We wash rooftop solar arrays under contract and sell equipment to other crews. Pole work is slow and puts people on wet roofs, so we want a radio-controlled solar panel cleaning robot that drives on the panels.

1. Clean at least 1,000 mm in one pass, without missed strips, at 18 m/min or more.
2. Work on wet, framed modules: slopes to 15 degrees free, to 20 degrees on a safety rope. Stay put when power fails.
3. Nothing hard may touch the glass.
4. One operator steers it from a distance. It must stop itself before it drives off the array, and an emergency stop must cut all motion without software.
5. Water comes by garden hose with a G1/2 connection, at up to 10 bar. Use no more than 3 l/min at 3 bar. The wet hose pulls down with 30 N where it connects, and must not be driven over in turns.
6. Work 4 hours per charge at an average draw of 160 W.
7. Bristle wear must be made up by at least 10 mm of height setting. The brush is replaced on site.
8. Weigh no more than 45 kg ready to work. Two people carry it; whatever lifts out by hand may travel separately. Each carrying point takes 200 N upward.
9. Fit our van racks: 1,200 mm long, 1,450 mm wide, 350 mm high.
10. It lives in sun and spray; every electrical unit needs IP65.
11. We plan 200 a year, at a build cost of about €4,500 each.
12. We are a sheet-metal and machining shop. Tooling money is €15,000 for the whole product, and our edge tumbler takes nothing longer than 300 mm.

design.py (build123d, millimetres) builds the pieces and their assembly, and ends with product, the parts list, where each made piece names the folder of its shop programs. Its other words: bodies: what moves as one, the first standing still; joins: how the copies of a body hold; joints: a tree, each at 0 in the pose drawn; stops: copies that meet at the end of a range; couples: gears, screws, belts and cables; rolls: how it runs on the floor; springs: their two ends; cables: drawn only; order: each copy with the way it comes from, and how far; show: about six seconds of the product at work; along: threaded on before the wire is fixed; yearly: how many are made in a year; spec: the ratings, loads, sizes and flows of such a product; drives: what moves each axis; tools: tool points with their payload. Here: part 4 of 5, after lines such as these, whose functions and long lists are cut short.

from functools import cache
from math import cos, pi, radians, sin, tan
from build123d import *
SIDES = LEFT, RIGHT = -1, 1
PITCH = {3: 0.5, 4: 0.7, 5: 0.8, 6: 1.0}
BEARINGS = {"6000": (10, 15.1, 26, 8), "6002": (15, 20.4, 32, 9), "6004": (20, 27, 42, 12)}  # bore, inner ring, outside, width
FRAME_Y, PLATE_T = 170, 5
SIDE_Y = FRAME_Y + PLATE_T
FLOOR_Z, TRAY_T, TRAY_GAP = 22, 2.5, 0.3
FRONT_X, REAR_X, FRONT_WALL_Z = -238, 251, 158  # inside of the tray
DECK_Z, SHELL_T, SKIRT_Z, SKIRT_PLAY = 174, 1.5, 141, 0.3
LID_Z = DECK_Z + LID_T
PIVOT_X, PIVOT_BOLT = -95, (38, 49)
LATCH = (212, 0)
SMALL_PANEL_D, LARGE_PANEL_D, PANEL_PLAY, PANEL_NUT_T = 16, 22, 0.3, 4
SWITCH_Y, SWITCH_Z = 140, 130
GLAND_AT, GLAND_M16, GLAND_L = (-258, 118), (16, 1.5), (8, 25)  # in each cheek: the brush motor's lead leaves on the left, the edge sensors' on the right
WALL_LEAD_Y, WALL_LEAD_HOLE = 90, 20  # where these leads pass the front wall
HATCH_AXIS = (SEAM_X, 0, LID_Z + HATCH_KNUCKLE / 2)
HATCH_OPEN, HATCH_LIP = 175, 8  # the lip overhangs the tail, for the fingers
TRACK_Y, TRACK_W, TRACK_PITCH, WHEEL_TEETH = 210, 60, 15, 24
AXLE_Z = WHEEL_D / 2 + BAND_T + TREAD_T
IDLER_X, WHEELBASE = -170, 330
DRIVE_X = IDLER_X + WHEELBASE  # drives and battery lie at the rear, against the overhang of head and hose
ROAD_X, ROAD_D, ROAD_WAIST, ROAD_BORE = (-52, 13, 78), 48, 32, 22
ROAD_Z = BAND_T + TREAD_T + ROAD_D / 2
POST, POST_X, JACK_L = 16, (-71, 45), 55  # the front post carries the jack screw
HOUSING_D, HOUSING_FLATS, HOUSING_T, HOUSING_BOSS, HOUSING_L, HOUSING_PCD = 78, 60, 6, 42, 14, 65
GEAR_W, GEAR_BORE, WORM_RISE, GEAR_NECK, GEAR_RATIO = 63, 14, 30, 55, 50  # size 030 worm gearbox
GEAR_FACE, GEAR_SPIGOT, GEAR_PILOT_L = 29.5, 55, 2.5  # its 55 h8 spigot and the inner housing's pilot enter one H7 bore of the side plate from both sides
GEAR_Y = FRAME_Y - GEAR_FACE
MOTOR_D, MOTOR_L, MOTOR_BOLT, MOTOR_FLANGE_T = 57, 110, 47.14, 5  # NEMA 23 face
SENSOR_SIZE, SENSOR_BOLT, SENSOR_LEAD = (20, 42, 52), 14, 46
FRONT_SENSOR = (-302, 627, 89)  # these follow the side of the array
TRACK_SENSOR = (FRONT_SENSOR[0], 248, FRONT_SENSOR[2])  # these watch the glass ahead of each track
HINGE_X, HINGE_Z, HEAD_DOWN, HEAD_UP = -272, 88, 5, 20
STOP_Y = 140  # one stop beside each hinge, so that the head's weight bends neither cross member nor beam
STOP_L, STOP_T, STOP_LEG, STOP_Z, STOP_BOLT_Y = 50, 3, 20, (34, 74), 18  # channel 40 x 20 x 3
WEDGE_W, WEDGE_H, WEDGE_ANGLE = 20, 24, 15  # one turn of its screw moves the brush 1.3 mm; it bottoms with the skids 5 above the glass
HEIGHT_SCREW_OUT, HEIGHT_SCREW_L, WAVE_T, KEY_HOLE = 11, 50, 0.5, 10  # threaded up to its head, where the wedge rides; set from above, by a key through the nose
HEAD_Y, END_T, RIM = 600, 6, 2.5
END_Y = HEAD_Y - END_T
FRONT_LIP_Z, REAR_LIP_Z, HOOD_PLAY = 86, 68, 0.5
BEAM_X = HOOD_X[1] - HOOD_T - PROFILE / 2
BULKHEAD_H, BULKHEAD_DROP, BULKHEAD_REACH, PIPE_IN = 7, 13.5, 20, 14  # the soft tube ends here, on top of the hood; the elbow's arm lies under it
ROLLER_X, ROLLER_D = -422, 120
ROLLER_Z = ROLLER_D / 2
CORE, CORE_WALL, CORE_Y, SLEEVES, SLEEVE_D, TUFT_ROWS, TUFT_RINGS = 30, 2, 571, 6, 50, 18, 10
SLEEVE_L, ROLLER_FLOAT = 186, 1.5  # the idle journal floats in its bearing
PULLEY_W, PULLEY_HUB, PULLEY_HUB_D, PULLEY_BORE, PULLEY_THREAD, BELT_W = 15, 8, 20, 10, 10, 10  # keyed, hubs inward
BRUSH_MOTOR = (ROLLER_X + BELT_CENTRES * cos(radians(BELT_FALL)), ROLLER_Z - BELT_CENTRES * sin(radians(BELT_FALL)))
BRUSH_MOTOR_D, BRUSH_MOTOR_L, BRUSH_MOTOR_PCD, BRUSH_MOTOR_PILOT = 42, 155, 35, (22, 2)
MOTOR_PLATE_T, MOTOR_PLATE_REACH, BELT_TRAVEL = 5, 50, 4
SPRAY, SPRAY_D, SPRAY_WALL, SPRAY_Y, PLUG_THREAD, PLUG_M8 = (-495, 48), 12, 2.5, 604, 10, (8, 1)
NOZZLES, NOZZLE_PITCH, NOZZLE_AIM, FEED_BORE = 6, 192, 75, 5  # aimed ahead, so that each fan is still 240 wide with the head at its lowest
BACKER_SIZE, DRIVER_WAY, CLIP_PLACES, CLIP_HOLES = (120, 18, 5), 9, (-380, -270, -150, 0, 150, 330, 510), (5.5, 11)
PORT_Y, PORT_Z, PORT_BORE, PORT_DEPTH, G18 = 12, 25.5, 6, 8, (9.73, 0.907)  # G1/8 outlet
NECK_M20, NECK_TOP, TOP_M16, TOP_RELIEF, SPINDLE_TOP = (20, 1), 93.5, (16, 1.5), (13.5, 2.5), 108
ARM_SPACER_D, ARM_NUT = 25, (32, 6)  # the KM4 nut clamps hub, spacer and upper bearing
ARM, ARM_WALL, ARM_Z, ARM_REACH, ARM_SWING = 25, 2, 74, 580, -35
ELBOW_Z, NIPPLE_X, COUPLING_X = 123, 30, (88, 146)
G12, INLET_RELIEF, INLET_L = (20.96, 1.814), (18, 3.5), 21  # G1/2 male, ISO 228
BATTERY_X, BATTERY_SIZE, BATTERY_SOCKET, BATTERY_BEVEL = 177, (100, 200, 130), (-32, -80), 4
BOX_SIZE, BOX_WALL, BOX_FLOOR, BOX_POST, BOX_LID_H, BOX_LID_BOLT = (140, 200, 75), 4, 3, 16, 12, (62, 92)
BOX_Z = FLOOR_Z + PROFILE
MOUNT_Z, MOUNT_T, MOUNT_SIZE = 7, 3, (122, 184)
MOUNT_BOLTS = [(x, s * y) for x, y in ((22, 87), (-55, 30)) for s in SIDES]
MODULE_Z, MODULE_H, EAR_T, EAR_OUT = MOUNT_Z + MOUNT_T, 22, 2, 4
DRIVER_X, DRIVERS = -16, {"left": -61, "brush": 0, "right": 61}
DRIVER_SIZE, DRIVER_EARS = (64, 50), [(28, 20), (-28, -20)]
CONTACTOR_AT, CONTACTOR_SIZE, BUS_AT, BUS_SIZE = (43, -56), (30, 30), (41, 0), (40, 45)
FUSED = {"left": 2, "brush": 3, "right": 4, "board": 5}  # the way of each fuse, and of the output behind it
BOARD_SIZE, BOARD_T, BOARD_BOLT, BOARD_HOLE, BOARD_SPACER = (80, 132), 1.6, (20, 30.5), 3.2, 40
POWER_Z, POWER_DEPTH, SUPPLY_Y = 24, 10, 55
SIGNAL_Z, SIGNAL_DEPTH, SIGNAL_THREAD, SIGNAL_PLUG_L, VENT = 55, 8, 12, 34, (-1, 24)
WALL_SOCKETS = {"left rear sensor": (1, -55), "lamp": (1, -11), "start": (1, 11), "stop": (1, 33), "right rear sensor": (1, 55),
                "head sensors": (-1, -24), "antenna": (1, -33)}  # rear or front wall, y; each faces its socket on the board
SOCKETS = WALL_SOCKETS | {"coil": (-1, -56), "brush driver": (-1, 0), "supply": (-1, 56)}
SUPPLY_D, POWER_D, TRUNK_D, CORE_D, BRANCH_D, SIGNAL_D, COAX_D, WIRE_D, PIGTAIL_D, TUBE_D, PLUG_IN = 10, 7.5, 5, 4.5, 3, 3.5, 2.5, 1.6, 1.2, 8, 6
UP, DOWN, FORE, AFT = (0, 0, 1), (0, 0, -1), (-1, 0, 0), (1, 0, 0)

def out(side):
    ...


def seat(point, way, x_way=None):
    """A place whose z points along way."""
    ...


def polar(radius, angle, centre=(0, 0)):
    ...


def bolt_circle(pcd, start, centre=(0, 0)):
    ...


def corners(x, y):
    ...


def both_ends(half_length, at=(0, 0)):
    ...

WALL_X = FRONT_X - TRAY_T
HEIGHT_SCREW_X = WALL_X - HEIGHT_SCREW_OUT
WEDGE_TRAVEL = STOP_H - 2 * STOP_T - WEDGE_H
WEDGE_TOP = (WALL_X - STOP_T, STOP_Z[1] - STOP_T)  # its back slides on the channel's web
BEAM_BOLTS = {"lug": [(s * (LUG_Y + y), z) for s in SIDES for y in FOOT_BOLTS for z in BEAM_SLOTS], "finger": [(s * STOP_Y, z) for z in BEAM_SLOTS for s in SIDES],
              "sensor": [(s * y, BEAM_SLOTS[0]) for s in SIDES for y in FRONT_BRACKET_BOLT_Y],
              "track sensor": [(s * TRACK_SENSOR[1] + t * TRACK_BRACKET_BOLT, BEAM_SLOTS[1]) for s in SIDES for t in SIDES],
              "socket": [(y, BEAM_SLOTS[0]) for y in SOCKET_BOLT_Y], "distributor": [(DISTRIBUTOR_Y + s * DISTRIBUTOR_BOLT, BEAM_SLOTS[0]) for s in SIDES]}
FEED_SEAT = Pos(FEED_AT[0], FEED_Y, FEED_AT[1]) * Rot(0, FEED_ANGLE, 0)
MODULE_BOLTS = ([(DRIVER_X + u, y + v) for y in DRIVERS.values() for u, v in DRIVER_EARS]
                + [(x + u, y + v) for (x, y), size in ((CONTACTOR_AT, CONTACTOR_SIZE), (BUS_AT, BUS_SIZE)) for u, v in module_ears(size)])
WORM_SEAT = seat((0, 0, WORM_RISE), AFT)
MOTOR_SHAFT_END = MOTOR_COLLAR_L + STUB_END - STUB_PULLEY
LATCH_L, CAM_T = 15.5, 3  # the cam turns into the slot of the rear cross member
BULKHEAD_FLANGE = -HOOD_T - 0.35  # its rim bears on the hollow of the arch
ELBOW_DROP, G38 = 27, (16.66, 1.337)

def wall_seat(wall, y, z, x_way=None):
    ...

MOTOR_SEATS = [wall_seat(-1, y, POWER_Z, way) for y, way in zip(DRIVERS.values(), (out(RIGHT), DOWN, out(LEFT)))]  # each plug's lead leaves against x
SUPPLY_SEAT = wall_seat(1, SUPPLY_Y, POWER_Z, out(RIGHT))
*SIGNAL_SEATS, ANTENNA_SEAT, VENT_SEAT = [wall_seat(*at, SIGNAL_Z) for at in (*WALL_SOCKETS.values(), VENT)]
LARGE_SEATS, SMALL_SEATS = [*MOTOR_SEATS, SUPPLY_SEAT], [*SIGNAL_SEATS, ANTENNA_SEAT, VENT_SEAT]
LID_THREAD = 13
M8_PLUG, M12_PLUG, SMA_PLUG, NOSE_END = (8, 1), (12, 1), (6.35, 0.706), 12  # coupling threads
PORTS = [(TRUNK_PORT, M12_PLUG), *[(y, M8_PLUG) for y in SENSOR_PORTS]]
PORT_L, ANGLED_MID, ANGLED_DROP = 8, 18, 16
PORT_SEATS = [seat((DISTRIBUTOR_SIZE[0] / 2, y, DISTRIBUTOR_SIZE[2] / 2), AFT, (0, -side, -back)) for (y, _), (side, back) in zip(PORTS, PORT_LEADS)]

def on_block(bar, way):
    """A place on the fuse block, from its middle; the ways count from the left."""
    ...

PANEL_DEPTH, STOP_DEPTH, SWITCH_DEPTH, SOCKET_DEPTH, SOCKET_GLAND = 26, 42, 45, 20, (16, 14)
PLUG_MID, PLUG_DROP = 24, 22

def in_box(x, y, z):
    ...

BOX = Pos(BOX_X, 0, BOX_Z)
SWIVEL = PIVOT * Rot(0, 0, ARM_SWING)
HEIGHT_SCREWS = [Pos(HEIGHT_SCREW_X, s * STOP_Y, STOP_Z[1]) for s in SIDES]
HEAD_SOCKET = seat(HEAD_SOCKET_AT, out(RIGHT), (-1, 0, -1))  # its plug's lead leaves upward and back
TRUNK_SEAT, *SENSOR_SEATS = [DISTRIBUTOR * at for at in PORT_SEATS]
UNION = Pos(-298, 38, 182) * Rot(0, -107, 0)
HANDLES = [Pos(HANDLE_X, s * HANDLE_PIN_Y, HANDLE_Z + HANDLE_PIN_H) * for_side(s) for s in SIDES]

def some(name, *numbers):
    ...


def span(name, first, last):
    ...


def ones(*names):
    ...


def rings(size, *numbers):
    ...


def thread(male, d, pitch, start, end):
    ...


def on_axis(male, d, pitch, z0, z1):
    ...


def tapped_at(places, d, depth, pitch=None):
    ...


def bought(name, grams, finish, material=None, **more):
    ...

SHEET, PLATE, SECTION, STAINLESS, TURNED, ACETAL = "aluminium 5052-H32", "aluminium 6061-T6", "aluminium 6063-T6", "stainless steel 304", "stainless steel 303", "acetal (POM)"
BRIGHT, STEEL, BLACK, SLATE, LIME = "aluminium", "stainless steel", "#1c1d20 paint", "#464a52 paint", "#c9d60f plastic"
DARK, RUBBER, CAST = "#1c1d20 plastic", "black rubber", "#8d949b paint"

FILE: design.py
MADE = {
    (SHEET, BRIGHT): ["Side plate", "Outer plate", "Floor tray", "Rear sensor bracket", "Clamp backer", "Battery cradle", "Mounting plate", "Motor plate", "Antenna shelf"],
    (SHEET, SLATE): ["Shell", "Hood"],
    (SHEET, BLACK): ["Left end plate", "Right end plate"],
    (SECTION, BRIGHT): ["Cross member", "Head beam", "Roller tube", "Stop bracket", "Left sensor bracket", "Right sensor bracket", "Track sensor bracket", "Socket bracket", "Arm"],
    (SECTION, "#8f8574 paint"): ["Carry bar"],
    (PLATE, BRIGHT): ["Bearing housing", "Gearbox housing", "Drive wheel", "Wheel spacer", "Road spacer", "Post", "Head lug", "Stop finger", "Splash disc", "Bar clamp", "Arm hub", "Hood cleat"],
    (PLATE, "#1c1d20 anodised"): ["Pivot block", "Pivot cap"],
    (STAINLESS, STEEL): ["Handle bracket", "Handle boss", "Tension fork", "Spray bar", "Feed pipe", "Brush spring"],
    (TURNED, STEEL): ["Drive shaft", "Idler axle", "Road axle", "Hinge pin", "Drive stub", "Idle stub", "Spindle", "Arm spacer", "Seal sleeve"],
    (ACETAL, "white plastic"): ["Idler", "Road wheel"],
    ("ASA", LIME): ["Lid", "Hatch"],
    ("ASA", "#3c3f41 plastic"): ["Left shroud", "Right shroud"],
    ("PA12", "#66625d plastic"): ["Belt cover"],
    ("rubber EPDM", RUBBER): ["Track", "Skid"],
    ("foam", RUBBER): ["Box gasket"],
    ("brass C360", "brass"): ["Water inlet", "Stop slide"],
    ("FR4", "green plastic"): ["Controller board"],
}
STANDARD = {
    "ISO7380 M4x8": ["Cam screw", "Rear bracket screw"], "ISO7380 M4x10": ["Cap screw", "Sensor screw", "Pulley screw"], "ISO7380 M4x12": ["Clamp screw"], "ISO7380 M4x16": ["Shelf screw"],
    "ISO7380 M5x8": ["Tray screw"], "ISO7380 M5x10": ["Upper finger screw", "Track bracket screw", "Socket bracket screw", "Bracket screw"], "ISO7380 M5x12": ["Cradle screw", "Lip screw", "Cleat screw", "Slide screw", "Distributor screw"],
    "ISO7380 M5x16": ["Frame screw", "Axle screw", "Handle screw"], "ISO7380 M5x20": ["Shell screw"], "ISO7380 M6x16": ["Idler screw", "Post screw", "Shroud screw"],
    "ISO10642 M4x12": ["Brush motor screw"], "ISO10642 M5x20": ["Beam screw"], "TAPPING 2.9x6.5": ["Leaf screw"],
    "ISO4762 M3x6": ["Module screw", "Board screw"], "ISO4762 M3x8": ["Plate screw"], "ISO4762 M3x30": ["Inlet screw"], "ISO4762 M4x10": ["Cover screw"], "ISO4762 M4x12": ["Motor screw"], "ISO4762 M4x25": ["Box lid screw"],
    "ISO4762 M5x8": ["Box screw"], "ISO4762 M5x10": ["Stop screw"], "ISO4762 M5x16": ["Lug screw", "Lower finger screw"], "ISO4762 M5x20": ["Pivot screw"],
    "ISO4762 M6x12": ["Housing screw", "Lift stop"], "ISO4762 M6x20": ["Gearbox screw"], f"ISO4762 M6x{HEIGHT_SCREW_L} fully threaded": ["Height screw"], f"ISO4017 M6x{JACK_L}": ["Jack screw"],
    "ISO4026 M3x6": ["Disc screw"], "ISO4026 M4x5": ["Bar screw", "Spray bar screw"], "ISO4026 M5x8": ["Arm screw"], "ISO2338 6x30": ["Cross pin"],
    "ISO4032 M6": ["Jack nut"], "ISO10511 M3": ["Inlet nut"], "ISO7040 M5": ["Cradle nut"], "ISO7040 M6": ["Lift stop nut", "Height nut"],
    "ISO7089 M5": ["Slide washer"], "ISO7089 M6": ["Idler washer"], "GLAND M16": ["Gland"], "DIN137 M6": ["Height washer"], "ORING 28x2": ["Lower O-ring"], "ORING 30x2": ["Upper O-ring"],
    **{f"BEARING {size}": [f"Outer ring {size}", f"Inner ring {size}"] for size in BEARINGS},
}
DARK_SCREWS = ["Shell screw", "Leaf screw", "Handle screw", "Beam screw", "Cover screw", "Cap screw", "Pivot screw", "Housing screw", "Cleat screw", "Shroud screw"]
WORM_GEARBOX, TRACK_MOTOR = "worm gearbox size 030, 50:1, self-locking, 14 mm hollow output, 55 mm spigot", "brushless motor 57 mm 24 V 150 W 3000 rpm, IP65, with Hall sensors"
BRUSH_GEARMOTOR, PIANO_HINGE, QUARTER_TURN = "brushless gear motor 42 mm 24 V 140 W 3000 rpm, planetary 9:1, stainless output shaft on ball bearings, IP65, with Hall sensors", "piano hinge 23 x 340", "quarter-turn latch 16 mm with detents"
FOLDING_HANDLE = "folding handle 120 mm, 35 clear, with detents flat and upright"
WALL_THREAD = on_axis(True, SIGNAL_THREAD, 1, 0, -SIGNAL_DEPTH)
UNITS = {
    "Gearbox": bought(WORM_GEARBOX, 850, CAST, "aluminium A380", threads=tapped_at([seat((0, 0, 0), out(RIGHT)) * end for at in bolt_circle(HOUSING_PCD, 45) for end in both_ends(GEAR_FACE, at)], 6, 11)
                      + tapped_at([WORM_SEAT * Pos(x, y, GEAR_NECK) for x, y in corners(MOTOR_BOLT / 2, MOTOR_BOLT / 2)], 4, 8)),
    "Worm": bought(WORM_GEARBOX, 110, "steel"), "Worm wheel": bought(WORM_GEARBOX, 290, "bronze"),
    "Track motor": bought(TRACK_MOTOR, 950, BLACK), "Track rotor": bought(TRACK_MOTOR, 300, "steel"),
    "Brush motor": bought(BRUSH_GEARMOTOR, 1050, BLACK, threads=tapped_at([Pos(*at) for at in bolt_circle(BRUSH_MOTOR_PCD, 45)], 4, 8)),
    "Brush motor shaft": bought(BRUSH_GEARMOTOR, 90, STEEL, "stainless steel 420", threads=tapped_at([Pos(0, 0, MOTOR_SHAFT_END)], 4, PULLEY_THREAD)),
    "Pulley": bought("timing pulley AT5/18 for a 10 mm belt, bore 10 with keyway", 28, BRIGHT, PLATE),
    "Pulley key": bought("parallel key DIN 6885 A 3 x 3 x 16", 1, STEEL, STAINLESS), "Pulley washer": bought("large washer 4.3 x 15 x 1.2", 1.5, STEEL, STAINLESS),
    "Guide screw": bought("shoulder screw 8 x 6, M6", 10, STEEL, TURNED, threads=on_axis(True, 6, 1, 0, -11)),
    "Brush belt": bought("timing belt 10 AT5/260, steel cord", 9, "#8a8d90 plastic", "TPU"),
    "Track cord": bought("endless rubber-skimmed woven aramid belt 1020 x 56 x 1", 55, "yellow fabric", "fabric"),
    "Brush sleeve": bought(f"roller brush segment 120 x {SLEEVE_L}, soft nylon bristles in staggered rows on a PP core, 30 mm square bore", 266, "#3a3632 plastic", "PP"),
    "Lip seal": bought("shaft seal 20 x 32 x 5, stainless spring", 4, RUBBER, "rubber NBR"), "End seal": bought("end cover seal 28 x 4", 5, RUBBER, "rubber NBR"),
    "Key": bought("parallel key DIN 6885 A 5 x 5 x 25", 5, STEEL, STAINLESS),
    "Slot nut": bought("slot nut M5 with spring ball, 20 series", 2.4, STEEL, STAINLESS, threads=on_axis(False, 5, 0.8, -0.5, -5.2)),
    "Skid screw": bought("slotted shoulder screw DIN 923 M5 x 10", 6, STEEL, TURNED, threads=on_axis(True, 5, 0.8, 0, -7)),
    "Post washer": bought("thick washer DIN 7349, 6.4 x 17 x 3", 4.6, STEEL, STAINLESS),
    "Shroud washer": bought("sealing washer 6.4 x 16, faced with EPDM", 1.6, BLACK, STAINLESS),
    "Arm nut": bought("shaft lock nut KM4, M20 x 1", 21, STEEL, TURNED, threads=on_axis(False, *NECK_M20, 0, ARM_NUT[1])),
    "Cable clip": bought("snap-in cable clip for a 6 mm slot, two leads", 2, DARK, "PA6"),
    "Slot trim": bought("edge trim for 2 mm sheet", 3, "#9a9da0 plastic", "rubber EPDM"),
    "Hose clamp": bought("ear clamp 13.3", 2, STEEL, STAINLESS),
    "Hinge bush": bought("flanged polymer bush 12 x 16 x 12", 2, DARK, ACETAL),
    "Pull ring": bought("split ring 26 x 1.6", 1.2, STEEL, "stainless spring steel 301"),
    "Spring clip": bought("spring clip DIN 11024, 2 mm", 2, STEEL, "stainless spring steel 301", flexible=True),
    "Handle": bought(FOLDING_HANDLE, 115, "#686c72 paint", STAINLESS), "Handle foot": bought(FOLDING_HANDLE, 18, "#55595f paint", STAINLESS),
    "Fixed leaf": bought(PIANO_HINGE, 24, BLACK, SHEET), "Moving leaf": bought(PIANO_HINGE, 18, BLACK, SHEET),
    "Latch housing": bought(QUARTER_TURN, 14, BLACK, "zinc", threads=on_axis(True, SMALL_PANEL_D, 1, 0, 0.1 - LATCH_L)),
    "Latch core": bought(QUARTER_TURN, 10, BLACK, "zinc", threads=on_axis(False, 4, 0.7, 0.2 - LATCH_L - CAM_T, -8)),
    "Latch cam": bought("latch cam 23 mm, 6 mm square", 8, STEEL, STAINLESS),
    "Grommet": bought("slit grommet 12 x 5", 1, RUBBER, "rubber EPDM"), "Wall grommet": bought("slit grommet 20 x 2.5", 2, RUBBER, "rubber EPDM"),
    "Bar cap": bought("ribbed rubber tube plug 28 x 2", 4, RUBBER, "rubber EPDM"),
    "Nozzle": bought("flat fan nozzle M5, 120 degrees, 0.4 l/min at 3 bar", 2, STEEL, TURNED, threads=on_axis(True, 5, 0.8, 0, -2.8)),
    "Bar plug": bought("pipe plug DIN 906 M8 x 1, with thread sealant", 2.5, STEEL, TURNED, threads=on_axis(True, *PLUG_M8, 0, -8)),
    "Feed saddle": bought("clamp-on saddle with seal, 12 mm pipe to 8 mm push-in with steel claws", 7, DARK, "PA6"),
    "Bulkhead elbow": bought("bulkhead push-in elbow 8 mm, M16 x 1, with steel claws for tube or metal pipe", 10, DARK, ACETAL, threads=on_axis(True, SMALL_PANEL_D, 1, BULKHEAD_FLANGE, BULKHEAD_H)),
    "Bulkhead nut": bought("plastic panel nut M16 x 1", 1, DARK, "PA6-GF30", threads=on_axis(False, SMALL_PANEL_D, 1, 0, PANEL_NUT_T)),
    "Tube union": bought("push-in union 8 mm", 6, "white plastic", ACETAL),
    "Push fitting": bought("plastic push-in fitting G1/8 to 8 mm, 16 bar", 4, DARK, ACETAL, threads=on_axis(True, *G18, 0, -6)),
    "Elbow": bought("elbow M16 x 1.5 to G3/8, nickel plated", 95, "#a8a088 paint", "brass CW617N",
                    threads=on_axis(False, *TOP_M16, -ELBOW_DROP, SPINDLE_TOP - ELBOW_Z + 1) + [thread(False, *G38, (NIPPLE_X, 0, 0), (NIPPLE_X - 11, 0, 0))]),
    "Coupling nipple": bought("coupling nipple G3/8, long", 90, STEEL, TURNED, threads=on_axis(True, *G38, 0, -9)),
    "Quick coupling": bought("quick coupling for 12 mm hose", 22, "#2f7fb0 plastic", ACETAL),
    "Hose nipple": bought("garden hose nipple G1/2", 45, "brass", "brass CW617N", threads=on_axis(False, *G12, 0, 11)),
    "Battery": bought("lithium-ion battery 25.9 V 30 Ah, IP65, with 60 A fuse, protection board, thermistor and two-pole socket", 5500, "#24466e plastic"),
    "Battery plug": bought("two-pole battery plug, keyed and latching, IP67, 60 A", 15, "#e0b010 plastic", "PA6"),
    "Battery strap": bought("hook-and-loop strap 25 mm", 14, "black fabric", "fabric"),
    "Control box": bought("die-cast enclosure 200 x 140 x 90, IP66, flanged", 880, CAST, "aluminium A380",
                          threads=tapped_at([Pos(x, y, MOUNT_Z) for x, y in MOUNT_BOLTS], 3, 5.5) + tapped_at([Pos(x, y, BOX_SIZE[2]) for x, y in corners(*BOX_LID_BOLT)], 4, LID_THREAD)
                          + tapped_at(LARGE_SEATS, LARGE_PANEL_D, BOX_WALL, 1) + tapped_at(SMALL_SEATS, SIGNAL_THREAD, BOX_WALL, 1)),
    "Box lid": bought("lid for die-cast enclosure 200 x 140", 290, CAST, "aluminium A380"),
    "Motor driver": bought("brushless motor driver 24 V, 10 A, 20 A peak, with current limit", 95, "#202838 paint"),
    "Contactor": bought("contactor 24 V coil, 60 A", 45, DARK, "PBT-GF30 V0"),
    "Fuse block": bought("split-bus block for four Micro2 blade fuses, with feed-through and minus bar, 60 A", 55, "#70757a plastic", "PA6 V0"),
    "Driver fuse": bought("blade fuse Micro2, 20 A, 32 V", 0.5, "#e0b010 plastic", "PA6 V0"), "Board fuse": bought("blade fuse Micro2, 3 A, 32 V", 0.5, "#8a4fb0 plastic", "PA6 V0"),
    "Board spacer": bought("hexagon spacer M3 x 40", 8, "brass", "brass C360", threads=on_axis(True, 3, 0.5, 0, -5) + on_axis(False, 3, 0.5, BOARD_SPACER, BOARD_SPACER - 8)),
    "Edge sensor": bought("ultrasonic distance sensor 3.3 V, 20 to 400 mm, IP67, with lead", 45, DARK, "ASA", threads=tapped_at([Pos(0, s * SENSOR_BOLT) for s in SIDES], 4, 8)),
    "Antenna": bought("flat adhesive antenna 868 MHz for metal faces, IP67, with plug-in lead at its edge", 25, "#55585a plastic", "ASA"),
    "Start button": bought("push button 16 mm, IP67, 24 V, with plug-in lead", 14, DARK, threads=on_axis(True, SMALL_PANEL_D, 1, 0, -16)),
    "Lamp": bought("vandal-proof LED indicator 16 mm in a steel guard ring, IP67, 24 V 0.5 W, with plug-in lead", 20, STEEL, TURNED, threads=on_axis(True, SMALL_PANEL_D, 1, 0, -16)),
    "Main switch": bought("main switch 22 mm: two-pole DC circuit breaker, 40 A, IP65 front and back", 85, DARK, threads=on_axis(True, LARGE_PANEL_D, 1, 0, 10)),
    "Emergency stop": bought("emergency stop button 22 mm, latching, IP65, 24 V 3 A", 60, "#c8201a plastic", threads=on_axis(True, LARGE_PANEL_D, 1, 0, -16)),
    "Head socket": bought("panel socket 22 mm with cable gland, 8 poles, keyed, IP67, 20 A", 25, DARK, "PA6-GF30", threads=on_axis(True, LARGE_PANEL_D, 1, 0, -14)),
    "Head plug": bought("angled bayonet plug, 8 poles, keyed, IP67, 20 A", 30, DARK, "PA6-GF30"),

    "Sensor distributor": bought("potted sensor distributor, four M8 sockets of 3 poles to one M12 socket, IP67, steel sleeves in its ears", 80, DARK, "PBT-GF30",
                                 threads=[thread(True, *size, at.position, (at * Pos(0, 0, PORT_L)).position) for at, (_, size) in zip(PORT_SEATS, PORTS)]),
    "Sensor plug": bought("angled screw-on plug M8, 3 poles, keyed, IP67, moulded on its lead", 6, DARK, "PA6-GF30", threads=on_axis(False, *M8_PLUG, 0, PORT_L + 1)),
    "Trunk plug": bought("angled screw-on plug M12, 8 poles, keyed, IP67, moulded on its lead", 14, DARK, "PA6-GF30", threads=on_axis(False, *M12_PLUG, 0, PORT_L + 1)),
    "Motor socket": bought("panel socket 22 mm, 8 poles, keyed, IP67, 20 A", 18, DARK, "PA6-GF30", threads=on_axis(True, LARGE_PANEL_D, 1, 0, -POWER_DEPTH)),
    "Motor plug": bought("angled bayonet plug, 8 poles, keyed, IP67, 20 A", 30, DARK, "PA6-GF30"),
    "Supply socket": bought("panel socket 22 mm, 2 poles, keyed, IP67, 60 A", 22, DARK, "PA6-GF30", threads=on_axis(True, LARGE_PANEL_D, 1, 0, -POWER_DEPTH)),
    "Supply plug": bought("angled bayonet plug, 2 poles, keyed, IP67, 60 A", 35, DARK, "PA6-GF30"),
    "Signal socket": bought("panel socket M8, 6 poles, keyed, IP67, with plug-in lead", 9, STEEL, "brass CW617N", threads=WALL_THREAD + on_axis(True, *M8_PLUG, 4, NOSE_END)),
    "Signal plug": bought("screw-on plug M8, 6 poles, keyed, IP67", 6, DARK, "PA6-GF30", threads=on_axis(False, *M8_PLUG, 4, NOSE_END + 1)),
    "Antenna socket": bought("panel socket SMA, IP67, with U.FL pigtail", 9, "brass", "brass CW617N", threads=WALL_THREAD + on_axis(True, *SMA_PLUG, 4, NOSE_END)),
    "Antenna plug": bought("screw-on plug SMA with boot, IP67", 6, DARK, "brass CW617N", threads=on_axis(False, *SMA_PLUG, 4, NOSE_END + 1)),
    "Box vent": bought("breather vent M12 x 1 with membrane, IP67", 2, DARK, "PA6", threads=WALL_THREAD),
    "Small panel nut": bought("panel nut M16 x 1", 4, STEEL, TURNED, threads=on_axis(False, SMALL_PANEL_D, 1, 0, PANEL_NUT_T)),
    "Large panel nut": bought("panel nut M22 x 1", 8, STEEL, TURNED, threads=on_axis(False, LARGE_PANEL_D, 1, 0, PANEL_NUT_T)),
}
pieces = {name: {"folder": name.lower().replace(" ", "_"), "material": material, "finish": finish} for (material, finish), names in MADE.items() for name in names}
pieces |= {name: {"bought": size} for size, names in STANDARD.items() for name in names} | UNITS
for name in [n for size, names in STANDARD.items() if size.startswith(("ISO", "DIN", "TAPPING", "BEARING")) for n in names]:
    pieces[name] |= {"material": STAINLESS, "finish": BLACK if name in DARK_SCREWS else STEEL} if "ring" not in name else {"material": "stainless steel 420", "finish": STEEL}
for name in ("Lower O-ring", "Upper O-ring"):
    pieces[name]["material"] = "rubber EPDM"
pieces["Gland"] |= {"material": "PA6", "finish": "#c8cacc plastic"}
pieces["Stop slide"]["threads"] = tapped_at([Pos(HEIGHT_SCREW_OUT - STOP_T, 0)], 6, WEDGE_H)

HAND = {LEFT: "left", RIGHT: "right"}
NUMBER = {LEFT: 1, RIGHT: 2}
Y_AXIS = out(LEFT)  # a positive turn of the wheels drives the robot forward

bodies = {"frame": ["Floor tray-1"]}
joints, couples, drives, joins = [], [], [], []


def hinge(name, on, at, axis=Y_AXIS, **more):
    joints.append({"name": name, "type": "hinge", "on": on, "moves": name, "at": at, "axis": axis, **more})


for s, n in NUMBER.items():
    drive, rotor_name, idler_name = f"{HAND[s]} track", f"{HAND[s]} motor", f"{HAND[s]} idler"
    bodies[drive] = [f"{p}-{n}" for p in ("Drive shaft", "Drive wheel", "Worm wheel", "Seal sleeve")] + some("Key", 2 * n - 1, 2 * n) + some("Inner ring 6002", n, n + 2)
    bodies[rotor_name] = [f"Track rotor-{n}", f"Worm-{n}"]
    bodies[idler_name] = [f"Idler-{n}", *some("Outer ring 6002", 2 * n + 5, 2 * n + 6)]
    hinge(drive, "frame", (DRIVE_X, s * TRACK_Y, AXLE_Z))
    hinge(rotor_name, "frame", (DRIVE_X - GEAR_NECK, s * GEAR_Y, AXLE_Z + WORM_RISE), FORE)
    hinge(idler_name, "frame", (IDLER_X, s * TRACK_Y, AXLE_Z))
    drives.append({"joint": drive, "by": [f"Track motor-{n}", f"Track rotor-{n}"], "rated": 12, "peak": 20, "speed": 360})
    couples.append({"follows": rotor_name, "drive": drive, "ratio": GEAR_RATIO, "between": [f"Worm-{n}", f"Worm wheel-{n}"], "unit": True})
    couples.append({"follows": idler_name, "drive": drive, "between": [f"Idler-{n}", f"Drive wheel-{n}"], "belt": f"Track-{n}"})
    joins += [[f"Track-{n}", f"Track cord-{n}", "overmould"], [f"Clamp backer-{n}", "Hood-1", "glue"], *[[boss_name, f"Handle bracket-{n}", "weld"] for boss_name in some("Handle boss", 2 * n - 1, 2 * n)]]
    joins += [[ring_name, f"Idler-{n}", "press"] for ring_name in bodies[idler_name][1:]] + [[f"Inner ring 6002-{n}", f"Drive shaft-{n}", "press"], [f"Seal sleeve-{n}", f"Drive shaft-{n}", "glue"]]
    for k, x in enumerate(ROAD_X, 3 * n - 2):
        bodies[f"road wheel {k}"] = [f"Road wheel-{k}", *some("Outer ring 6000", 2 * k - 1, 2 * k)]
        hinge(f"road wheel {k}", "frame", (x, s * TRACK_Y, ROAD_Z))
        couples.append({"follows": f"road wheel {k}", "drive": drive, "between": [f"Road wheel-{k}", f"Drive wheel-{n}"], "belt": f"Track-{n}"})  # they roll on the track's lower run
        joins += [[ring_name, f"Road wheel-{k}", "press"] for ring_name in bodies[f"road wheel {k}"][1:]]
    bodies[f"{HAND[s]} handle"] = [f"Handle-{n}"]
    hinge(f"{HAND[s]} handle", "frame", HANDLES[n - 1].position, (-s, 0, 0), range=[0, 90], holds_by=[f"Handle foot-{2 * n}", f"Handle-{n}"])
    joins += [[f"Hinge bush-{n}", f"Head lug-{n}", "press"], [f"Spring clip-{n}", f"Hinge pin-{n}", "snap"], [f"Pull ring-{n}", f"Hinge pin-{n}", "linked"], [f"Bar cap-{n}", "Carry bar-1", "press"]]

STUB_NAMES = ones("Drive stub", "Idle stub")
HOUSING_NAMES = dict(enumerate(some("Gearbox housing", 1, 2) + span("Bearing housing", 1, 4), 1))  # numbered like their bearings and seals
END_SEALS = {3: "End seal-1", 4: "End seal-2", 6: "End seal-3"}  # by housing; the others open toward a gearbox or the belt cover
BEAM_SLOT_NUTS = span("Slot nut", 21, 20 + sum(map(len, BEAM_BOLTS.values())))
CABLE_CLIPS, FUSES = span("Cable clip", 1, len(CLIP_PLACES)), span("Driver fuse", 1, 3) + ones("Board fuse")
bodies["head"] = (ones("Head beam", "Hood", "Left end plate", "Right end plate", "Left sensor bracket", "Right sensor bracket", "Brush motor", "Brush belt", "Belt cover", "Carry bar", "Spray bar", "Feed saddle", "Feed pipe")
                  + ones("Bulkhead elbow", "Bulkhead nut", "Tube union", "Motor plate", "Socket bracket", "Head socket", "Head plug", "Sensor distributor", "Trunk plug") + ["Large panel nut-3"] + CABLE_CLIPS
                  + [c for p in ("Stop finger", "Lower finger screw", "Upper finger screw", "Skid", "Socket bracket screw", "Distributor screw") for c in some(p, 1, 2)]
                  + [c for p in ("Head lug", "Hinge bush", "Bar clamp", "Clamp backer", "Bar screw", "Spray bar screw", "Bar cap", "Bar plug") for c in some(p, 1, 2)]
                  + [c for p in ("Hood cleat", "Cleat screw", "Track sensor bracket", "Slide washer", "Slide screw") for c in some(p, 1, 2)]
                  + [c for p in ("Brush motor screw", "Clamp screw", "Sensor screw", "Track bracket screw", "Skid screw", "Sensor plug") for c in span(p, 1, 4)] + some("Edge sensor", 1, 2, 5, 6) + span("Sensor screw", 9, 12)
                  + BEAM_SLOT_NUTS + span("Beam screw", 1, 6) + span("Lug screw", 1, 8) + span("Lip screw", 1, 4) + span("Cover screw", 1, 3) + span("Nozzle", 1, NOZZLES)
                  + some("Bearing housing", 3, 4) + [c for p in ("Outer ring 6002", "Lip seal") for c in some(p, 5, 6)] + span("Housing screw", 9, 16) + [END_SEALS[6]])
PULLEY_PARTS = ("Pulley", "Pulley key", "Pulley washer", "Pulley screw")
bodies["roller"] = ones("Roller tube", "Brush spring", *PULLEY_PARTS) + STUB_NAMES + span("Brush sleeve", 1, SLEEVES) + [c for p in ("Cross pin", "Splash disc", "Disc screw") for c in some(p, 1, 2)] + some("Inner ring 6002", 5, 6)
bodies["brush motor"] = ["Brush motor shaft-1", *[f"{p}-2" for p in PULLEY_PARTS]]
bodies["arm"] = (ones("Spindle", "Inner ring 6004", "Arm spacer", "Arm", "Arm hub", "Arm screw", "Arm nut", "Elbow", "Coupling nipple", "Quick coupling", "Water inlet", "Hose nipple")
                 + ones("Lower O-ring", "Upper O-ring", "Inlet screw", "Inlet nut", "Slot trim", "Hose clamp") + ["Inner ring 6002-11"])
bodies["hatch"] = ones("Hatch", "Moving leaf", "Latch housing") + span("Leaf screw", 5, 8) + ["Small panel nut-3"]
bodies["latch"] = ones("Latch core", "Latch cam", "Cam screw")
HEIGHT_TURN = 360 * WEDGE_TRAVEL / PITCH[6]
stops = []
for s, n in NUMBER.items():
    screw_name, slide_name = f"{HAND[s]} height screw", f"{HAND[s]} stop slide"
    bodies[screw_name], bodies[slide_name] = [f"Height screw-{n}", f"Height nut-{n}"], [f"Stop slide-{n}"]
    hinge(screw_name, "frame", HEIGHT_SCREWS[n - 1].position, UP, range=[0, HEIGHT_TURN], holds_by=[f"Height washer-{n}", f"Height screw-{n}"])
    joints.append({"name": slide_name, "type": "slide", "on": "frame", "moves": slide_name, "at": (HEIGHT_SCREW_X, s * STOP_Y, WEDGE_TOP[1]), "axis": DOWN, "range": [0, WEDGE_TRAVEL]})
    couples.append({"follows": slide_name, "drive": screw_name, "ratio": PITCH[6] / 360, "between": [f"Stop slide-{n}", f"Height screw-{n}"]})
    stops += [{"joint": slide_name, "at": at, "between": [f"Stop slide-{n}", f"Stop bracket-{n}"]} for at in (0, WEDGE_TRAVEL)]
    stops += [{"joint": "head", "at": -HEAD_DOWN, "between": [f"Stop finger-{n}", f"Stop slide-{n}"]}, {"joint": "head", "at": HEAD_UP, "between": [f"Head lug-{n}", f"Lift stop-{n}"]}]
hinge("head", "frame", (HINGE_X, 0, HINGE_Z), out(RIGHT), range=[-HEAD_DOWN, HEAD_UP], after={f"{hand} height screw": HEIGHT_TURN for hand in HAND.values()},
      holds_by="load")  # what it meets lifts it; its weight brings it back on the wedges
hinge("roller", "head", (ROLLER_X, 0, ROLLER_Z), out(RIGHT))
hinge("brush motor", "head", (BRUSH_MOTOR[0], -END_Y, BRUSH_MOTOR[1]), out(RIGHT))
hinge("arm", "frame", (PIVOT_X, 0, DECK_Z + PORT_Z), UP)
hinge("hatch", "frame", HATCH_AXIS, range=[0, HATCH_OPEN], holds_by="hand", after={"latch": 90, "arm": -90})
hinge("latch", "hatch", (*LATCH, LID_Z), UP, range=[0, 90], holds_by=ones("Latch housing", "Latch core"))
drives.append({"joint": "roller", "by": ones("Brush motor", "Brush motor shaft"), "rated": 3, "peak": 4, "speed": 2000})  # the driver limits the peak to what the belt bears
couples.append({"follows": "brush motor", "drive": "roller", "between": some("Pulley", 2, 1), "belt": "Brush belt-1"})
joins += [[seal, HOUSING_NAMES[k], "press"] for k, seal in END_SEALS.items()] + [[f"{p}-{k}", name, "press"] for p in ("Outer ring 6002", "Lip seal") for k, name in HOUSING_NAMES.items()]
for k, name in enumerate(STUB_NAMES, 1):
    joins += [[f"Cross pin-{k}", name, "press"], [name, "Roller tube-1", "glue"]]
joins += [[clip_name, "Head beam-1", "clamp"] for clip_name in CABLE_CLIPS] + [[name, "Fuse block-1", "press"] for name in FUSES]
joins += [["Inner ring 6002-11", "Spindle-1", "press"], ["Arm hub-1", "Arm-1", "glue"], ["Feed saddle-1", "Spray bar-1", "clamp"],
          ["Lid-1", "Shell-1", "glue"], ["Antenna-1", "Antenna shelf-1", "glue"],  # by acrylic foam tape, whose thickness is left out
          ["Quick coupling-1", "Coupling nipple-1", "press"],  # it latches by claws, and lets go when its sleeve is pulled
          *[["Feed pipe-1", name, "press"] for name in ones("Bulkhead elbow", "Feed saddle")],  # their collets' claws grip it
          ["Battery plug-1", "Battery-1", "press"],  # it latches, and is pulled by hand
          *[[f"{p} plug-{n}", f"{p} socket-{n}", "press"] for p, n in (("Head", 1), ("Supply", 1), ("Motor", 1), ("Motor", 2), ("Motor", 3))],  # they lock by a bayonet ring
          ["Battery strap-1", "Battery cradle-1", "tie"]]  # it closes on itself by hook and loop


# ---- Order of assembly
def put(copies, way=UP, travel=40, **more):
    return {"put": [copies] if isinstance(copies, str) else copies, "from": way, "travel": travel, **more}


def first(copies):
    return {"put": [copies] if isinstance(copies, str) else copies}


def group(name, steps, way=UP, travel=200):
    return [{"group": name, "steps": steps}, put(f"@{name}", way, travel)]


def in_place(copy, how):
    return {"put": [copy], "in_place": how}


def member_with_nuts(number, *nuts):
    return [first(f"Cross member-{number}"), put(some("Slot nut", *nuts), out(RIGHT), 2 * FRAME_Y)]


def housing_steps(k, way):
    """Bearing and lip seal from the boss's side, an end seal from the pilot's; way points out of the boss."""
    return [first(HOUSING_NAMES[k]), put(rings("6002", k), out(way), 20), put(f"Lip seal-{k}", out(way), 20), *([put(END_SEALS[k], out(-way), 20)] if k in END_SEALS else [])]


def running_gear(s):
    n, outward, inward = NUMBER[s], out(s), out(-s)
    inner = lambda name, count: span(name, 2 * count * (n - 1) + 1, 2 * count * (n - 1) + count)
    outer = lambda name, count: span(name, 2 * count * (n - 1) + count + 1, 2 * count * n)
    ends = list(enumerate((out(RIGHT), out(LEFT))))
    steps = []
    for k in range(3 * n - 2, 3 * n + 1):
        steps += group(f"road wheel {k}", [first(f"Road wheel-{k}"), put(f"Road axle-{k}", outward, 80), *[put(rings("6000", 2 * k - 1 + e), way, 20) for e, way in ends],
                                           *[put(f"Road spacer-{2 * k - 1 + e}", way, 20) for e, way in ends]], outward, 80)
    steps += [put(inner("Axle screw", 3), inward, 20), put(f"Post-{2 * n}", outward, 80)]
    steps += group(f"{HAND[s]} jack", [first(f"Jack screw-{n}"), put(f"Jack nut-{n}", FORE, 60), put(f"Post-{2 * n - 1}", FORE, 60)], outward, 80)
    steps += [put(inner("Post washer", 2), inward, 10), put(inner("Post screw", 2), inward, 20)]
    steps += group(f"{HAND[s]} idler", [first(f"Idler-{n}"), *[put(rings("6002", 2 * n + 5 + e), way, 20) for e, way in ends], *[put(f"Wheel spacer-{2 * n - 1 + e}", way, 20) for e, way in ends],
                                        put(f"Tension fork-{n}", AFT, 90), put(f"Idler axle-{n}", outward, 80)], outward, 80)
    steps += [put(f"Guide screw-{n}", inward, 20)]
    steps += [{"group": f"{HAND[s]} gear motor", "steps": [first([f"{p}-{n}" for p in ("Gearbox", "Worm", "Worm wheel")]), put([f"Track motor-{n}", f"Track rotor-{n}"], FORE),
                                                           put(span("Motor screw", 4 * n - 3, 4 * n), FORE, 20)]},
              {"put": [f"@{HAND[s]} gear motor"], "path": [[0, -s * GEAR_PILOT_L, 0], [-45, 0, 0], [0, 0, 160]]}]
    steps += group(f"{HAND[s]} shaft", [*housing_steps(n, s), put(f"Drive shaft-{n}", outward, 100), put(some("Key", 2 * n - 1, 2 * n), AFT, 10)], outward, 90)
    steps += [put(span("Gearbox screw", 4 * n - 3, 4 * n), outward, 30), put(f"Drive wheel-{n}", outward, 60), put(f"Seal sleeve-{n}", outward, 30)]
    steps += [in_place(f"{p}-{n}", "wound") for p in ("Track cord", "Track")]  # moulded as one, and laid round the wheels with the idler released
    steps += group(f"{HAND[s]} outer plate", [*housing_steps(n + 2, -s), put(f"Outer plate-{n}", outward), put(span("Housing screw", 4 * n - 3, 4 * n), inward, 20),
                                              *group(f"{HAND[s]} handle bracket", [first(f"Handle bracket-{n}"), put(some("Handle boss", 2 * n - 1, 2 * n), UP, 10)], inward, 40),
                                              put(span("Bracket screw", 3 * n - 2, 3 * n), inward, 20)], outward, 70)
    return steps + [put([f"Idler washer-{n}", *outer("Post washer", 2)], outward, 10), put(outer("Axle screw", 3) + outer("Post screw", 2) + [f"Idler screw-{n}"], outward, 20)]


def sensor_steps(bracket, k):
    return [first(bracket), put(f"Edge sensor-{k}", DOWN), put(some("Sensor screw", 2 * k - 1, 2 * k), UP, 20)]


def shroud_steps(s):
    n = NUMBER[s]
    return [*group(f"{HAND[s]} rear sensor", sensor_steps(f"Rear sensor bracket-{n}", n + 2), out(s), 90), put(some("Rear bracket screw", 2 * n - 1, 2 * n), out(s), 20),
            put(f"{HAND[s].title()} shroud-1", UP, 130), put(some("Shroud washer", 2 * n - 1, 2 * n), UP, 10), put(some("Shroud screw", 2 * n - 1, 2 * n), UP, 20),
            put([f"Handle-{n}", *some("Handle foot", 2 * n - 1, 2 * n)]), put(some("Handle screw", 2 * n - 1, 2 * n))]


def side_steps(s):
    """Shroud posts, gland and height stop."""
    n = NUMBER[s]
    stop = [first(f"Stop bracket-{n}"), put(f"Stop slide-{n}", FORE, 30), put(f"Height washer-{n}", UP, 10), put(f"Height screw-{n}", UP, 60), put(f"Height nut-{n}", DOWN, 20)]
    return [put([*some("Post", 2 * n + 3, 2 * n + 4), f"Gland-{n}"], out(s), 20), *[put(some(p, 2 * n + 7, 2 * n + 8), out(-s), 20) for p in ("Post washer", "Post screw")],
            *group(f"{HAND[s]} height stop", stop, FORE), put(some("Stop screw", 2 * n - 1, 2 * n), FORE)]


frame_steps = [
    first("Floor tray-1"), put("Battery cradle-1", UP, 170), put(span("Cradle screw", 1, 4), DOWN, 20), put(span("Cradle nut", 1, 4), UP, 170),
    *group("front member", member_with_nuts(1, 5, 6, 9, 10, 11, 12)), *group("floor member 1", member_with_nuts(2, 1, 2, 13, 14)),
    *group("floor member 2", member_with_nuts(3, 3, 4, 15, 16)), *group("rear member", member_with_nuts(6, 7, 8)),
    put(span("Tray screw", 1, 4), DOWN, 20), put(some("Tray screw", 5, 6), FORE, 20), put(some("Tray screw", 7, 8), AFT, 20),
    *[put(copies, out(s)) for s, n in NUMBER.items() for copies in (f"Side plate-{n}", span("Frame screw", 3 * n - 2, 3 * n) + [f"Lift stop-{n}"])],
    *[put(f"Lift stop nut-{n}", out(-s), 15) for s, n in NUMBER.items()], *[put(f"Grommet-{n}", out(s), 15) for s, n in NUMBER.items()],
    put(some("Wall grommet", 1, 2), FORE, 15), *side_steps(LEFT), *side_steps(RIGHT),
    {"put": ["Main switch-1"], "path": [[-50, 0, 0], [0, 0, 80]]}, put("Large panel nut-1", AFT), put("Emergency stop-1", AFT, 50), {"put": ["Large panel nut-2"], "path": [[-50, 0, 0], [0, 0, 80]]}]
antenna_steps = [put("Grommet-3", out(LEFT), 15), put("Antenna shelf-1", out(LEFT), 20), put(some("Shelf screw", 1, 2), out(RIGHT), 20), put("Antenna-1")]
box_steps = [  # the box is wired and shut on the bench; outside it everything plugs in
    first("Control box-1"), put("Mounting plate-1", UP, 90), put(span("Plate screw", 1, 4), UP, 90), put(span("Motor driver", 1, 3) + ones("Contactor", "Fuse block"), UP, 90),
    put(span("Module screw", 1, len(MODULE_BOLTS)), UP, 90), put(span("Board spacer", 1, 4), UP, 90), put("Controller board-1"), put(span("Board screw", 1, 4)),
    put(span("Signal socket", 1, 5) + ones("Supply socket", "Antenna socket"), AFT, 20), put(span("Motor socket", 1, 3) + ["Signal socket-6", "Box vent-1"], FORE, 20),
    put(FUSES, UP, 60), put("Box gasket-1"), put("Box lid-1"), put(span("Box lid screw", 1, 4))]
electric_steps = [
    *group("control box", box_steps), put(span("Box screw", 1, 4), UP, 150),
    put(span("Signal plug", 1, 5) + ones("Supply plug", "Antenna plug"), AFT, 20), put(span("Motor plug", 1, 3) + ["Signal plug-6"], FORE, 20)]
spindle_steps = [first("Spindle-1"), put("Lower O-ring-1", DOWN, 20), put("Upper O-ring-1", UP, 80), put(rings("6002", 11), DOWN, 20), put(rings("6004", 1), UP, 80)]
deck_steps = [
    first("Shell-1"), put("Lid-1"), *group("pivot member 1", member_with_nuts(4, 17, 18), DOWN), *group("pivot member 2", member_with_nuts(5, 19, 20), DOWN),
    put("Pivot block-1"), put(span("Pivot screw", 1, 4), UP, 60), *group("spindle", spindle_steps, UP, 60), put("Pivot cap-1", UP, 70), put(span("Cap screw", 1, 4)), put("Push fitting-1", FORE, 20),
    put(ones("Start button", "Lamp")), put(some("Small panel nut", 1, 2), DOWN)]
hatch_steps = [first("Hatch-1"), put(ones("Latch housing", "Latch core")), put("Small panel nut-3", DOWN), put(ones("Fixed leaf", "Moving leaf")), put(span("Leaf screw", 5, 8))]
arm_steps = [first("Arm-1"), put("Arm hub-1", (*polar(-1, ARM_SWING), 0), 60), put("Slot trim-1", UP, 10),
             put("Hose clamp-1", (*polar(1, ARM_SWING), 0), 50), put("Water inlet-1", (*polar(1, ARM_SWING), 0), 60),
             *[put(name, (*polar(s, ARM_SWING + 90), 0)) for s, name in zip(SIDES, ones("Inlet screw", "Inlet nut"))], put("Hose nipple-1", (*polar(1, ARM_SWING), 0), 20)]
roller_steps = [first("Roller tube-1"), *[put(name, out(s), 60) for s, name in zip(SIDES, STUB_NAMES)], put(some("Cross pin", 1, 2), FORE),
                *[put(f"Brush sleeve-{k}", out(RIGHT), 2 * HEAD_Y + SLEEVE_L - k * SLEEVE_L) for k in range(1, SLEEVES + 1)], put("Brush spring-1", out(RIGHT), 60),
                *[put(f"Splash disc-{n}", out(s), 60) for s, n in NUMBER.items()], put(some("Disc screw", 1, 2), AFT, 20)]


def end_plate_steps(s):
    n = NUMBER[s]
    motor = [*group("brush gear motor", [first(ones("Brush motor", "Brush motor shaft")), put("Motor plate-1", out(LEFT)), put(span("Brush motor screw", 1, 4), out(LEFT), 20)], out(RIGHT), 40),
             put(some("Slide washer", 1, 2), out(LEFT), 10), put(some("Slide screw", 1, 2), out(LEFT), 20)] * (s == LEFT)
    return [*group(f"{HAND[s]} end plate", [*housing_steps(n + 4, -s), put(f"{HAND[s].title()} end plate-1", out(s)), put(span("Housing screw", 4 * n + 5, 4 * n + 8), out(-s), 20),
                                            put(f"Skid-{n}", out(-s), 20), put(some("Skid screw", 2 * n - 1, 2 * n), out(-s), 20), *motor], out(s), 200),
            put(span("Beam screw", 3 * n - 2, 3 * n), out(s), 30)]


FEED_WAY = FEED_SEAT.z_axis.direction
hood_steps = [first("Hood-1"), *group("feed", [first("Bulkhead elbow-1"), put("Feed pipe-1", -FEED_SEAT.x_axis.direction, 20)], -FEED_WAY, 80), put("Bulkhead nut-1", FEED_WAY, 15),
              put(some("Clamp backer", 1, 2) + some("Hood cleat", 1, 2), AFT, 20), put(some("Bar clamp", 1, 2), FORE),
              put(span("Clamp screw", 1, 4), AFT, 20), put(some("Cleat screw", 1, 2), FORE, 20)]
belt_steps = [first(some("Pulley", 1, 2)), in_place("Brush belt-1", "wound")]  # the belt is laid round the loose pulleys, and the three go on together
head_steps = [
    first("Head beam-1"), put(BEAM_SLOT_NUTS + CABLE_CLIPS, out(RIGHT), 2 * HEAD_Y), *group("hood", hood_steps, UP, 110),
    *[step for s, n in NUMBER.items() for step in (*group(f"{HAND[s]} lug", [first(f"Head lug-{n}"), put(f"Hinge bush-{n}", out(-s), 20)], AFT, 30),
                                                   *group(f"{HAND[s]} front sensor", sensor_steps(f"{HAND[s].title()} sensor bracket-1", n), AFT, 30),
                                                   *group(f"{HAND[s]} track sensor", sensor_steps(f"Track sensor bracket-{n}", n + 4), AFT, 30))],
    put(some("Stop finger", 1, 2) + ones("Socket bracket", "Sensor distributor"), AFT),
    put(span("Lug screw", 1, 8) + span("Lip screw", 1, 4) + span("Track bracket screw", 1, 4)
        + [c for p in ("Lower finger screw", "Upper finger screw", "Socket bracket screw", "Distributor screw") for c in some(p, 1, 2)], AFT, 20),
    put(span("Sensor plug", 1, 4), DOWN, 15), put("Head socket-1", out(RIGHT)), put("Large panel nut-3", out(LEFT)),
    put("Carry bar-1", out(RIGHT), 700), *[put(f"Bar cap-{n}", out(s), 20) for s, n in NUMBER.items()], put(some("Bar screw", 1, 2), DOWN, 15),
    *group("roller", roller_steps, DOWN, 140), *end_plate_steps(LEFT), *end_plate_steps(RIGHT),
    put("Feed saddle-1", DOWN), put("Spray bar-1", out(RIGHT), 2 * SPRAY_Y + 20), put(some("Spray bar screw", 1, 2), FORE, 15), put(span("Nozzle", 1, NOZZLES), (-sin(radians(NOZZLE_AIM)), 0, -cos(radians(NOZZLE_AIM))), 15),
    *[put(f"Bar plug-{n}", out(s), 20) for s, n in NUMBER.items()], {"put": some("Pulley key", 1, 2), "path": [[2.5, 0, 0], [0, -25, 0]]}, *group("belt drive", belt_steps, out(LEFT), 30),
    put(some("Pulley washer", 1, 2), out(LEFT), 10), put(some("Pulley screw", 1, 2), out(LEFT), 20), put("Belt cover-1", out(LEFT)), put(span("Cover screw", 1, 3), out(LEFT))]
order = [
    *frame_steps, *running_gear(LEFT), *running_gear(RIGHT), *antenna_steps, *electric_steps,
    put("Battery-1", UP, 170), put("Battery plug-1", UP, 30), in_place("Battery strap-1", "tied"), *shroud_steps(LEFT), *shroud_steps(RIGHT),
    {"group": "deck", "steps": deck_steps + group("hatch", hatch_steps) + [put(span("Leaf screw", 1, 4)), put("Latch cam-1", DOWN), put("Cam screw-1", DOWN)]},
    {"put": ["@deck"], "path": [[-6, 0, 0], [0, 0, 90]]}, *[put(span("Shell screw", 3 * n - 2, 3 * n), out(s), 30) for s, n in NUMBER.items()],
    put("Arm spacer-1", UP, 60), *group("arm", arm_steps, UP, 60), put("Arm nut-1"), put("Arm screw-1", (*polar(-1, ARM_SWING), 0), 20), put("Elbow-1"),
    *[put(name, (*polar(1, ARM_SWING), 0), 30) for name in ones("Coupling nipple", "Quick coupling")],
    *group("head", head_steps, FORE, 100),
    *[step for s, n in NUMBER.items() for step in (put(f"Hinge pin-{n}", out(s)), in_place(f"Pull ring-{n}", "threaded"), put(f"Spring clip-{n}", DOWN, 25))],
    put("Head plug-1", out(RIGHT), 15), put("Trunk plug-1", DOWN, 15), put("Tube union-1")]


# ---- Cables and hoses
def cable(d, finish, *through):
    """Each point is (place, direction) on the frame, or (body, place, direction)."""
    return {"d": d, "finish": finish, "through": [list(p) if len(p) == 3 else ["frame", *p] for p in through]}


def along(place, *zs):
    """Points on the z axis of a place on the box, run through in this order."""
    at = BOX * place
    return [((at * Pos(0, 0, z)).position, at.z_axis.direction * (1 if zs[-1] > zs[0] else -1)) for z in zs]


def to_plug(name):
    return along(wall_seat(*WALL_SOCKETS[name], SIGNAL_Z), SIGNAL_PLUG_L + 3, SIGNAL_PLUG_L)


def to_power_plug(place):
    return along(place * seat((0, 0, PLUG_MID), FORE), PLUG_DROP + 3, PLUG_DROP)


def way_on(bar, way):
    """A terminal of the fuse block, in the box."""
    return tuple(Vector(BUS_AT) + Vector(on_block(bar, way)))[:2]


def terminal(at, way):
    return (in_box(*at, MODULE_Z + MODULE_H), way)


def overhead(at, way, rise=11):
    return (in_box(*at, MODULE_Z + MODULE_H + rise), (*way, 0))


def jumper(d, finish, *places):
    """A wire from the top of one module to the top of another, under the board."""
    steps = [Vector(b) - Vector(a) for a, b in zip(places, places[2:])] or [Vector(places[1]) - Vector(places[0])]
    between = places[1:-1] or [tuple(Vector(places[0]) + steps[0] / 2)[:2]]
    return cable(d, finish, terminal(places[0], UP), *[overhead(at, tuple(way.normalized())[:2]) for at, way in zip(between, steps)], terminal(places[-1], DOWN))


def from_board(start, way):
    """Out of a socket at the board's edge, and round to point down."""
    a, way = Vector(in_box(*start, SIGNAL_Z)), Vector(way)
    return [(a - way * PLUG_IN, way), (a, way), (a + way * BOARD_BEND - Vector(0, 0, BOARD_BEND), DOWN)]


def driver_lead(start, way):
    return cable(WIRE_D, GREY, *from_board(start, way), terminal(tuple(Vector(start) + Vector(way) * BOARD_BEND)[:2], DOWN))


def board_wire(finish, name, core, end):
    """One core of a two-pole socket on the board's front edge, back under the board to a terminal."""
    x, y = -BOARD_SIZE[0] / 2, SOCKETS[name][1] + core * 1.25
    return cable(WIRE_D, finish, *from_board((x, y), FORE), overhead((x, y), (1, 0), 8), overhead((BOARD_BOLT[0], y), (1, 0), 8), terminal(end, DOWN))


def off_plug(place, mid, drop):
    """Out of an angled plug on the head."""
    return [("head", (place * Pos(-x, 0, mid)).position, -place.x_axis.direction) for x in (drop, drop + 3)]


def into_body(side):
    """From beside the shroud through the gland in the cheek, in front of the height screw's key and through the front wall."""
    (x, z), radius = GLAND_AT, 27
    turn = [(polar(radius, a, (WALL_X - 3, WALL_LEAD_Y + radius)), polar(1, a + 90)) for a in (180, 225, 270)]
    return [*[((x, side * y, z), out(-side)) for y in (SIDE_Y + GLAND_L[1] + 3, SIDE_Y - GLAND_L[0] - 3)],
            *[((u, side * v, z), (du, side * dv, 0)) for (u, v), (du, dv) in turn], ((FRONT_X + 3, side * WALL_LEAD_Y, z), AFT)]


def head_sensor_lead(port, sensor, side, hole=None):
    """From its own port of the distributor to the sensor's nearer face; with a hole, through that one of each clip on the way."""
    start = off_plug(SENSOR_SEATS[port], ANGLED_MID, ANGLED_DROP)
    x, y, z = start[-1][1]
    way = RIGHT if side * sensor[1] > y else LEFT
    end = (sensor[0], side * sensor[1] - way * SENSOR_SIZE[1] / 2, sensor[2] - SENSOR_LEAD)
    clips = [v for v in CLIP_PLACES[::way] if hole is not None and way * y < way * v < way * end[1]]
    past_motor = [(FRONT_SENSOR[0] - 6, CLIP_PLACES[0] - 50, REAR_LIP_Z - CLIP_HOLES[0])] * (end[1] < CLIP_PLACES[0])
    run = [(BEAM_X, v + way * edge, REAR_LIP_Z - CLIP_HOLES[hole]) for v in clips for edge in (-6, 6)] + past_motor + [end]
    return cable(SIGNAL_D, RUBBER, *start, ("head", (x - 10, y + 22 * way, z + 4 * port), out(way)), *[("head", at, out(way)) for at in run])


def sensor_lead(sensor, side):
    return (sensor[0], side * (sensor[1] - SENSOR_SIZE[1] / 2), sensor[2] - SENSOR_LEAD)


def on_arm(x, z):
    return ("arm", (SWIVEL * Pos(x, 0, z)).position, (*polar(1, ARM_SWING), 0))


GREY, RED, ORANGE = "#8a8d90 plastic", "#c8201a plastic", "#e07818 plastic"
BOARD_BEND, OVER_GEARS = 7.5, 130
SWITCH_BACK, DRIVER_FRONT, MOTOR_BACK = REAR_X - SWITCH_DEPTH, DRIVER_X - DRIVER_SIZE[0] / 2, DRIVE_X - GEAR_NECK - MOTOR_L
PLUG_AT = Vector(BATTERY_X + BATTERY_SOCKET[0], BATTERY_SOCKET[1] - 13, FLOOR_Z + TRAY_T + BATTERY_SIZE[2] + 7)
UNION_WAY, HOSE_END = UNION.z_axis.direction, on_arm(ARM_REACH + INLET_L, ARM_Z)[1]
COIL, POLES = [[(CONTACTOR_AT[0] + s * CONTACTOR_SIZE[0] / 4, CONTACTOR_AT[1] + row * CONTACTOR_SIZE[1] / 4) for s in SIDES] for row in SIDES]
CONTACTOR_IN, CONTACTOR_OUT = POLES
DRIVER_PLUS, DRIVER_MINUS = ({name: (DRIVER_X + 15, y + dy) for name, y in DRIVERS.items()} for dy in (-19, 19))

# Rails. 25.9 V live: battery (60 A fuse), plug, main switch (40 A breaker, reset from outside), supply plug, the fuse block's live and minus bars; all 6 mm2.
#   The live bar (in 5) feeds the contactor (out 1, 6 mm2) and, through a 3 A fuse, the controller board (out 5, 0.5 mm2, 0.3 A, own 1 A fuse).
#   25.9 V switched: contactor's output, switched bar (in 1), a 20 A fuse for each motor driver (out 2 to 4, 2.5 mm2); 23 A rated, 38 A peak. The start button
#   has the board close the contactor. The emergency stop lies in series with the coil: it cuts all drives, and leaves board and radio on.
#   3.3 V, 0.5 A: the board's converter; for the microcontroller, the radio and the six edge sensors. A broken sensor lead reads as an edge.
# Track motors (8 A, 14 A peak): left and right driver, each by a motor plug and one lead with three 1.5 mm2 phases and the Hall sensors. The worms are the brakes.
# Brush motor (7 A, 10 A peak): middle driver, likewise, through the left gland to the head plug, and on by the motor's own lead.
# The head's four edge sensors: each by its own lead and plug to the distributor, and from there by one six-core lead through the right gland, apart from the motor's.
# Rear edge sensors, start button, lamp, emergency stop and antenna: each by its own lead and plug to a socket in the box's rear wall.
#   The five M8 sockets there share one pin-out (1 live 25.9 V, 2 stop, 3 lamp, 4 3.3 V, 5 button or sensor, 6 minus), and each is wired on its own poles only, so a swapped lead
#   never brings 25.9 V to a signal. On the board, leads with unlike pins have unlike plugs: supply XA 2, stop XA 3, coil XH 2, start PH 2, lamp PH 3.
cables = [
    # inside the box: live bar
    *[cable(CORE_D, finish, (in_box(BOX_SIZE[0] / 2 - POWER_DEPTH, SUPPLY_Y + 4 * s, POWER_Z), FORE), overhead((way_on(bar, 5)[0] + 4 * s, SUPPLY_Y - 18), (0, -1), 16), terminal(way_on(bar, 5), DOWN))
      for s, finish, bar in ((-1, RED, "in"), (1, RUBBER, "minus"))],
    board_wire(RED, "supply", 1, way_on("out", FUSED["board"])), board_wire(RUBBER, "supply", -1, way_on("minus", 4)),
    jumper(CORE_D, RED, way_on("out", 1), CONTACTOR_IN), *[board_wire(GREY, "coil", core, end) for core, end in zip(SIDES, COIL[::-1])],
    # switched bar
    jumper(CORE_D, ORANGE, CONTACTOR_OUT, way_on("in", 1)),
    jumper(BRANCH_D, ORANGE, way_on("out", FUSED["left"]), (27, -42), DRIVER_PLUS["left"]), jumper(BRANCH_D, RUBBER, way_on("minus", 1), (13, -22), DRIVER_MINUS["left"]),
    jumper(BRANCH_D, ORANGE, way_on("out", FUSED["brush"]), DRIVER_PLUS["brush"]), jumper(BRANCH_D, RUBBER, way_on("minus", 2), DRIVER_MINUS["brush"]),

    jumper(BRANCH_D, ORANGE, way_on("out", FUSED["right"]), (13, 22), DRIVER_PLUS["right"]), jumper(BRANCH_D, RUBBER, way_on("minus", 3), (27, 42), DRIVER_MINUS["right"]),
    # drivers and board to their sockets
    *[cable(POWER_D, RUBBER, *along(at, -POWER_DEPTH, -BOX_SIZE[0] / 2 - DRIVER_FRONT)) for at in MOTOR_SEATS],
    driver_lead((-BOARD_SIZE[0] / 2, SOCKETS["brush driver"][1]), FORE), *[driver_lead((0, s * BOARD_SIZE[1] / 2), out(s)) for s in SIDES],
    *[cable(SIGNAL_D, GREY, *along(at, -SIGNAL_DEPTH, (BOARD_SIZE[0] - BOX_SIZE[0]) / 2 - PLUG_IN)) for at in SIGNAL_SEATS],
    cable(PIGTAIL_D, GREY, *along(ANTENNA_SEAT, -SIGNAL_DEPTH, (BOARD_SIZE[0] - BOX_SIZE[0]) / 2 - PLUG_IN)),
    # battery to main switch to box
    *[cable(CORE_D, finish, (PLUG_AT + Vector(4 * s, 0, 0), out(LEFT)), (PLUG_AT + Vector(4 * s, -18, 0), out(LEFT)),
            *[((x, 6 * s - SWITCH_Y, SWITCH_Z + 12), AFT) for x in (SWITCH_BACK - 15, SWITCH_BACK)]) for s, finish in zip(SIDES, (RUBBER, RED))],
    cable(SUPPLY_D, RED, ((SWITCH_BACK, -SWITCH_Y, OVER_GEARS), FORE), ((140, -SWITCH_Y, OVER_GEARS + 3), FORE), ((103, -92, 120), (0, 1, -0.8)),
          ((88, -35, 70), (-0.6, 1, -0.3)), *to_power_plug(SUPPLY_SEAT)),
    # motors
    *[cable(POWER_D, RUBBER, *[((x, s * GEAR_Y, AXLE_Z + WORM_RISE), FORE) for x in (MOTOR_BACK, MOTOR_BACK - 20)], ((-85, s * GEAR_Y, BOX_Z + POWER_Z), FORE), *to_power_plug(at))
      for s, at in zip(SIDES, MOTOR_SEATS[::2])],
    cable(POWER_D, RUBBER, *off_plug(HEAD_SOCKET, PLUG_MID, PLUG_DROP), ((GLAND_AT[0] + 2, -272, 108), (0.1, 1, 0.3)), *into_body(LEFT), ((-165, -35, 125), (0.6, 0.8, 0.1)), *to_power_plug(MOTOR_SEATS[1])),
    cable(POWER_D, RUBBER, ("head", (BRUSH_MOTOR[0], MOTOR_PLATE_T + BRUSH_MOTOR_L - END_Y, BRUSH_MOTOR[1]), out(RIGHT)),
          ("head", (HEAD_SOCKET * Pos(0, 0, -SOCKET_DEPTH - SOCKET_GLAND[1])).position, out(RIGHT))),
    # edge sensors
    cable(TRUNK_D, RUBBER, *off_plug(TRUNK_SEAT, ANGLED_MID, ANGLED_DROP), ((-274, 295, 52), (0.2, -1, 0.2)), *into_body(RIGHT), ((-195, 30, 100), out(LEFT)), *to_plug("head sensors")),
    head_sensor_lead(0, TRACK_SENSOR, RIGHT), head_sensor_lead(1, TRACK_SENSOR, LEFT, 1), head_sensor_lead(2, FRONT_SENSOR, LEFT, 0), head_sensor_lead(3, FRONT_SENSOR, RIGHT, 1),
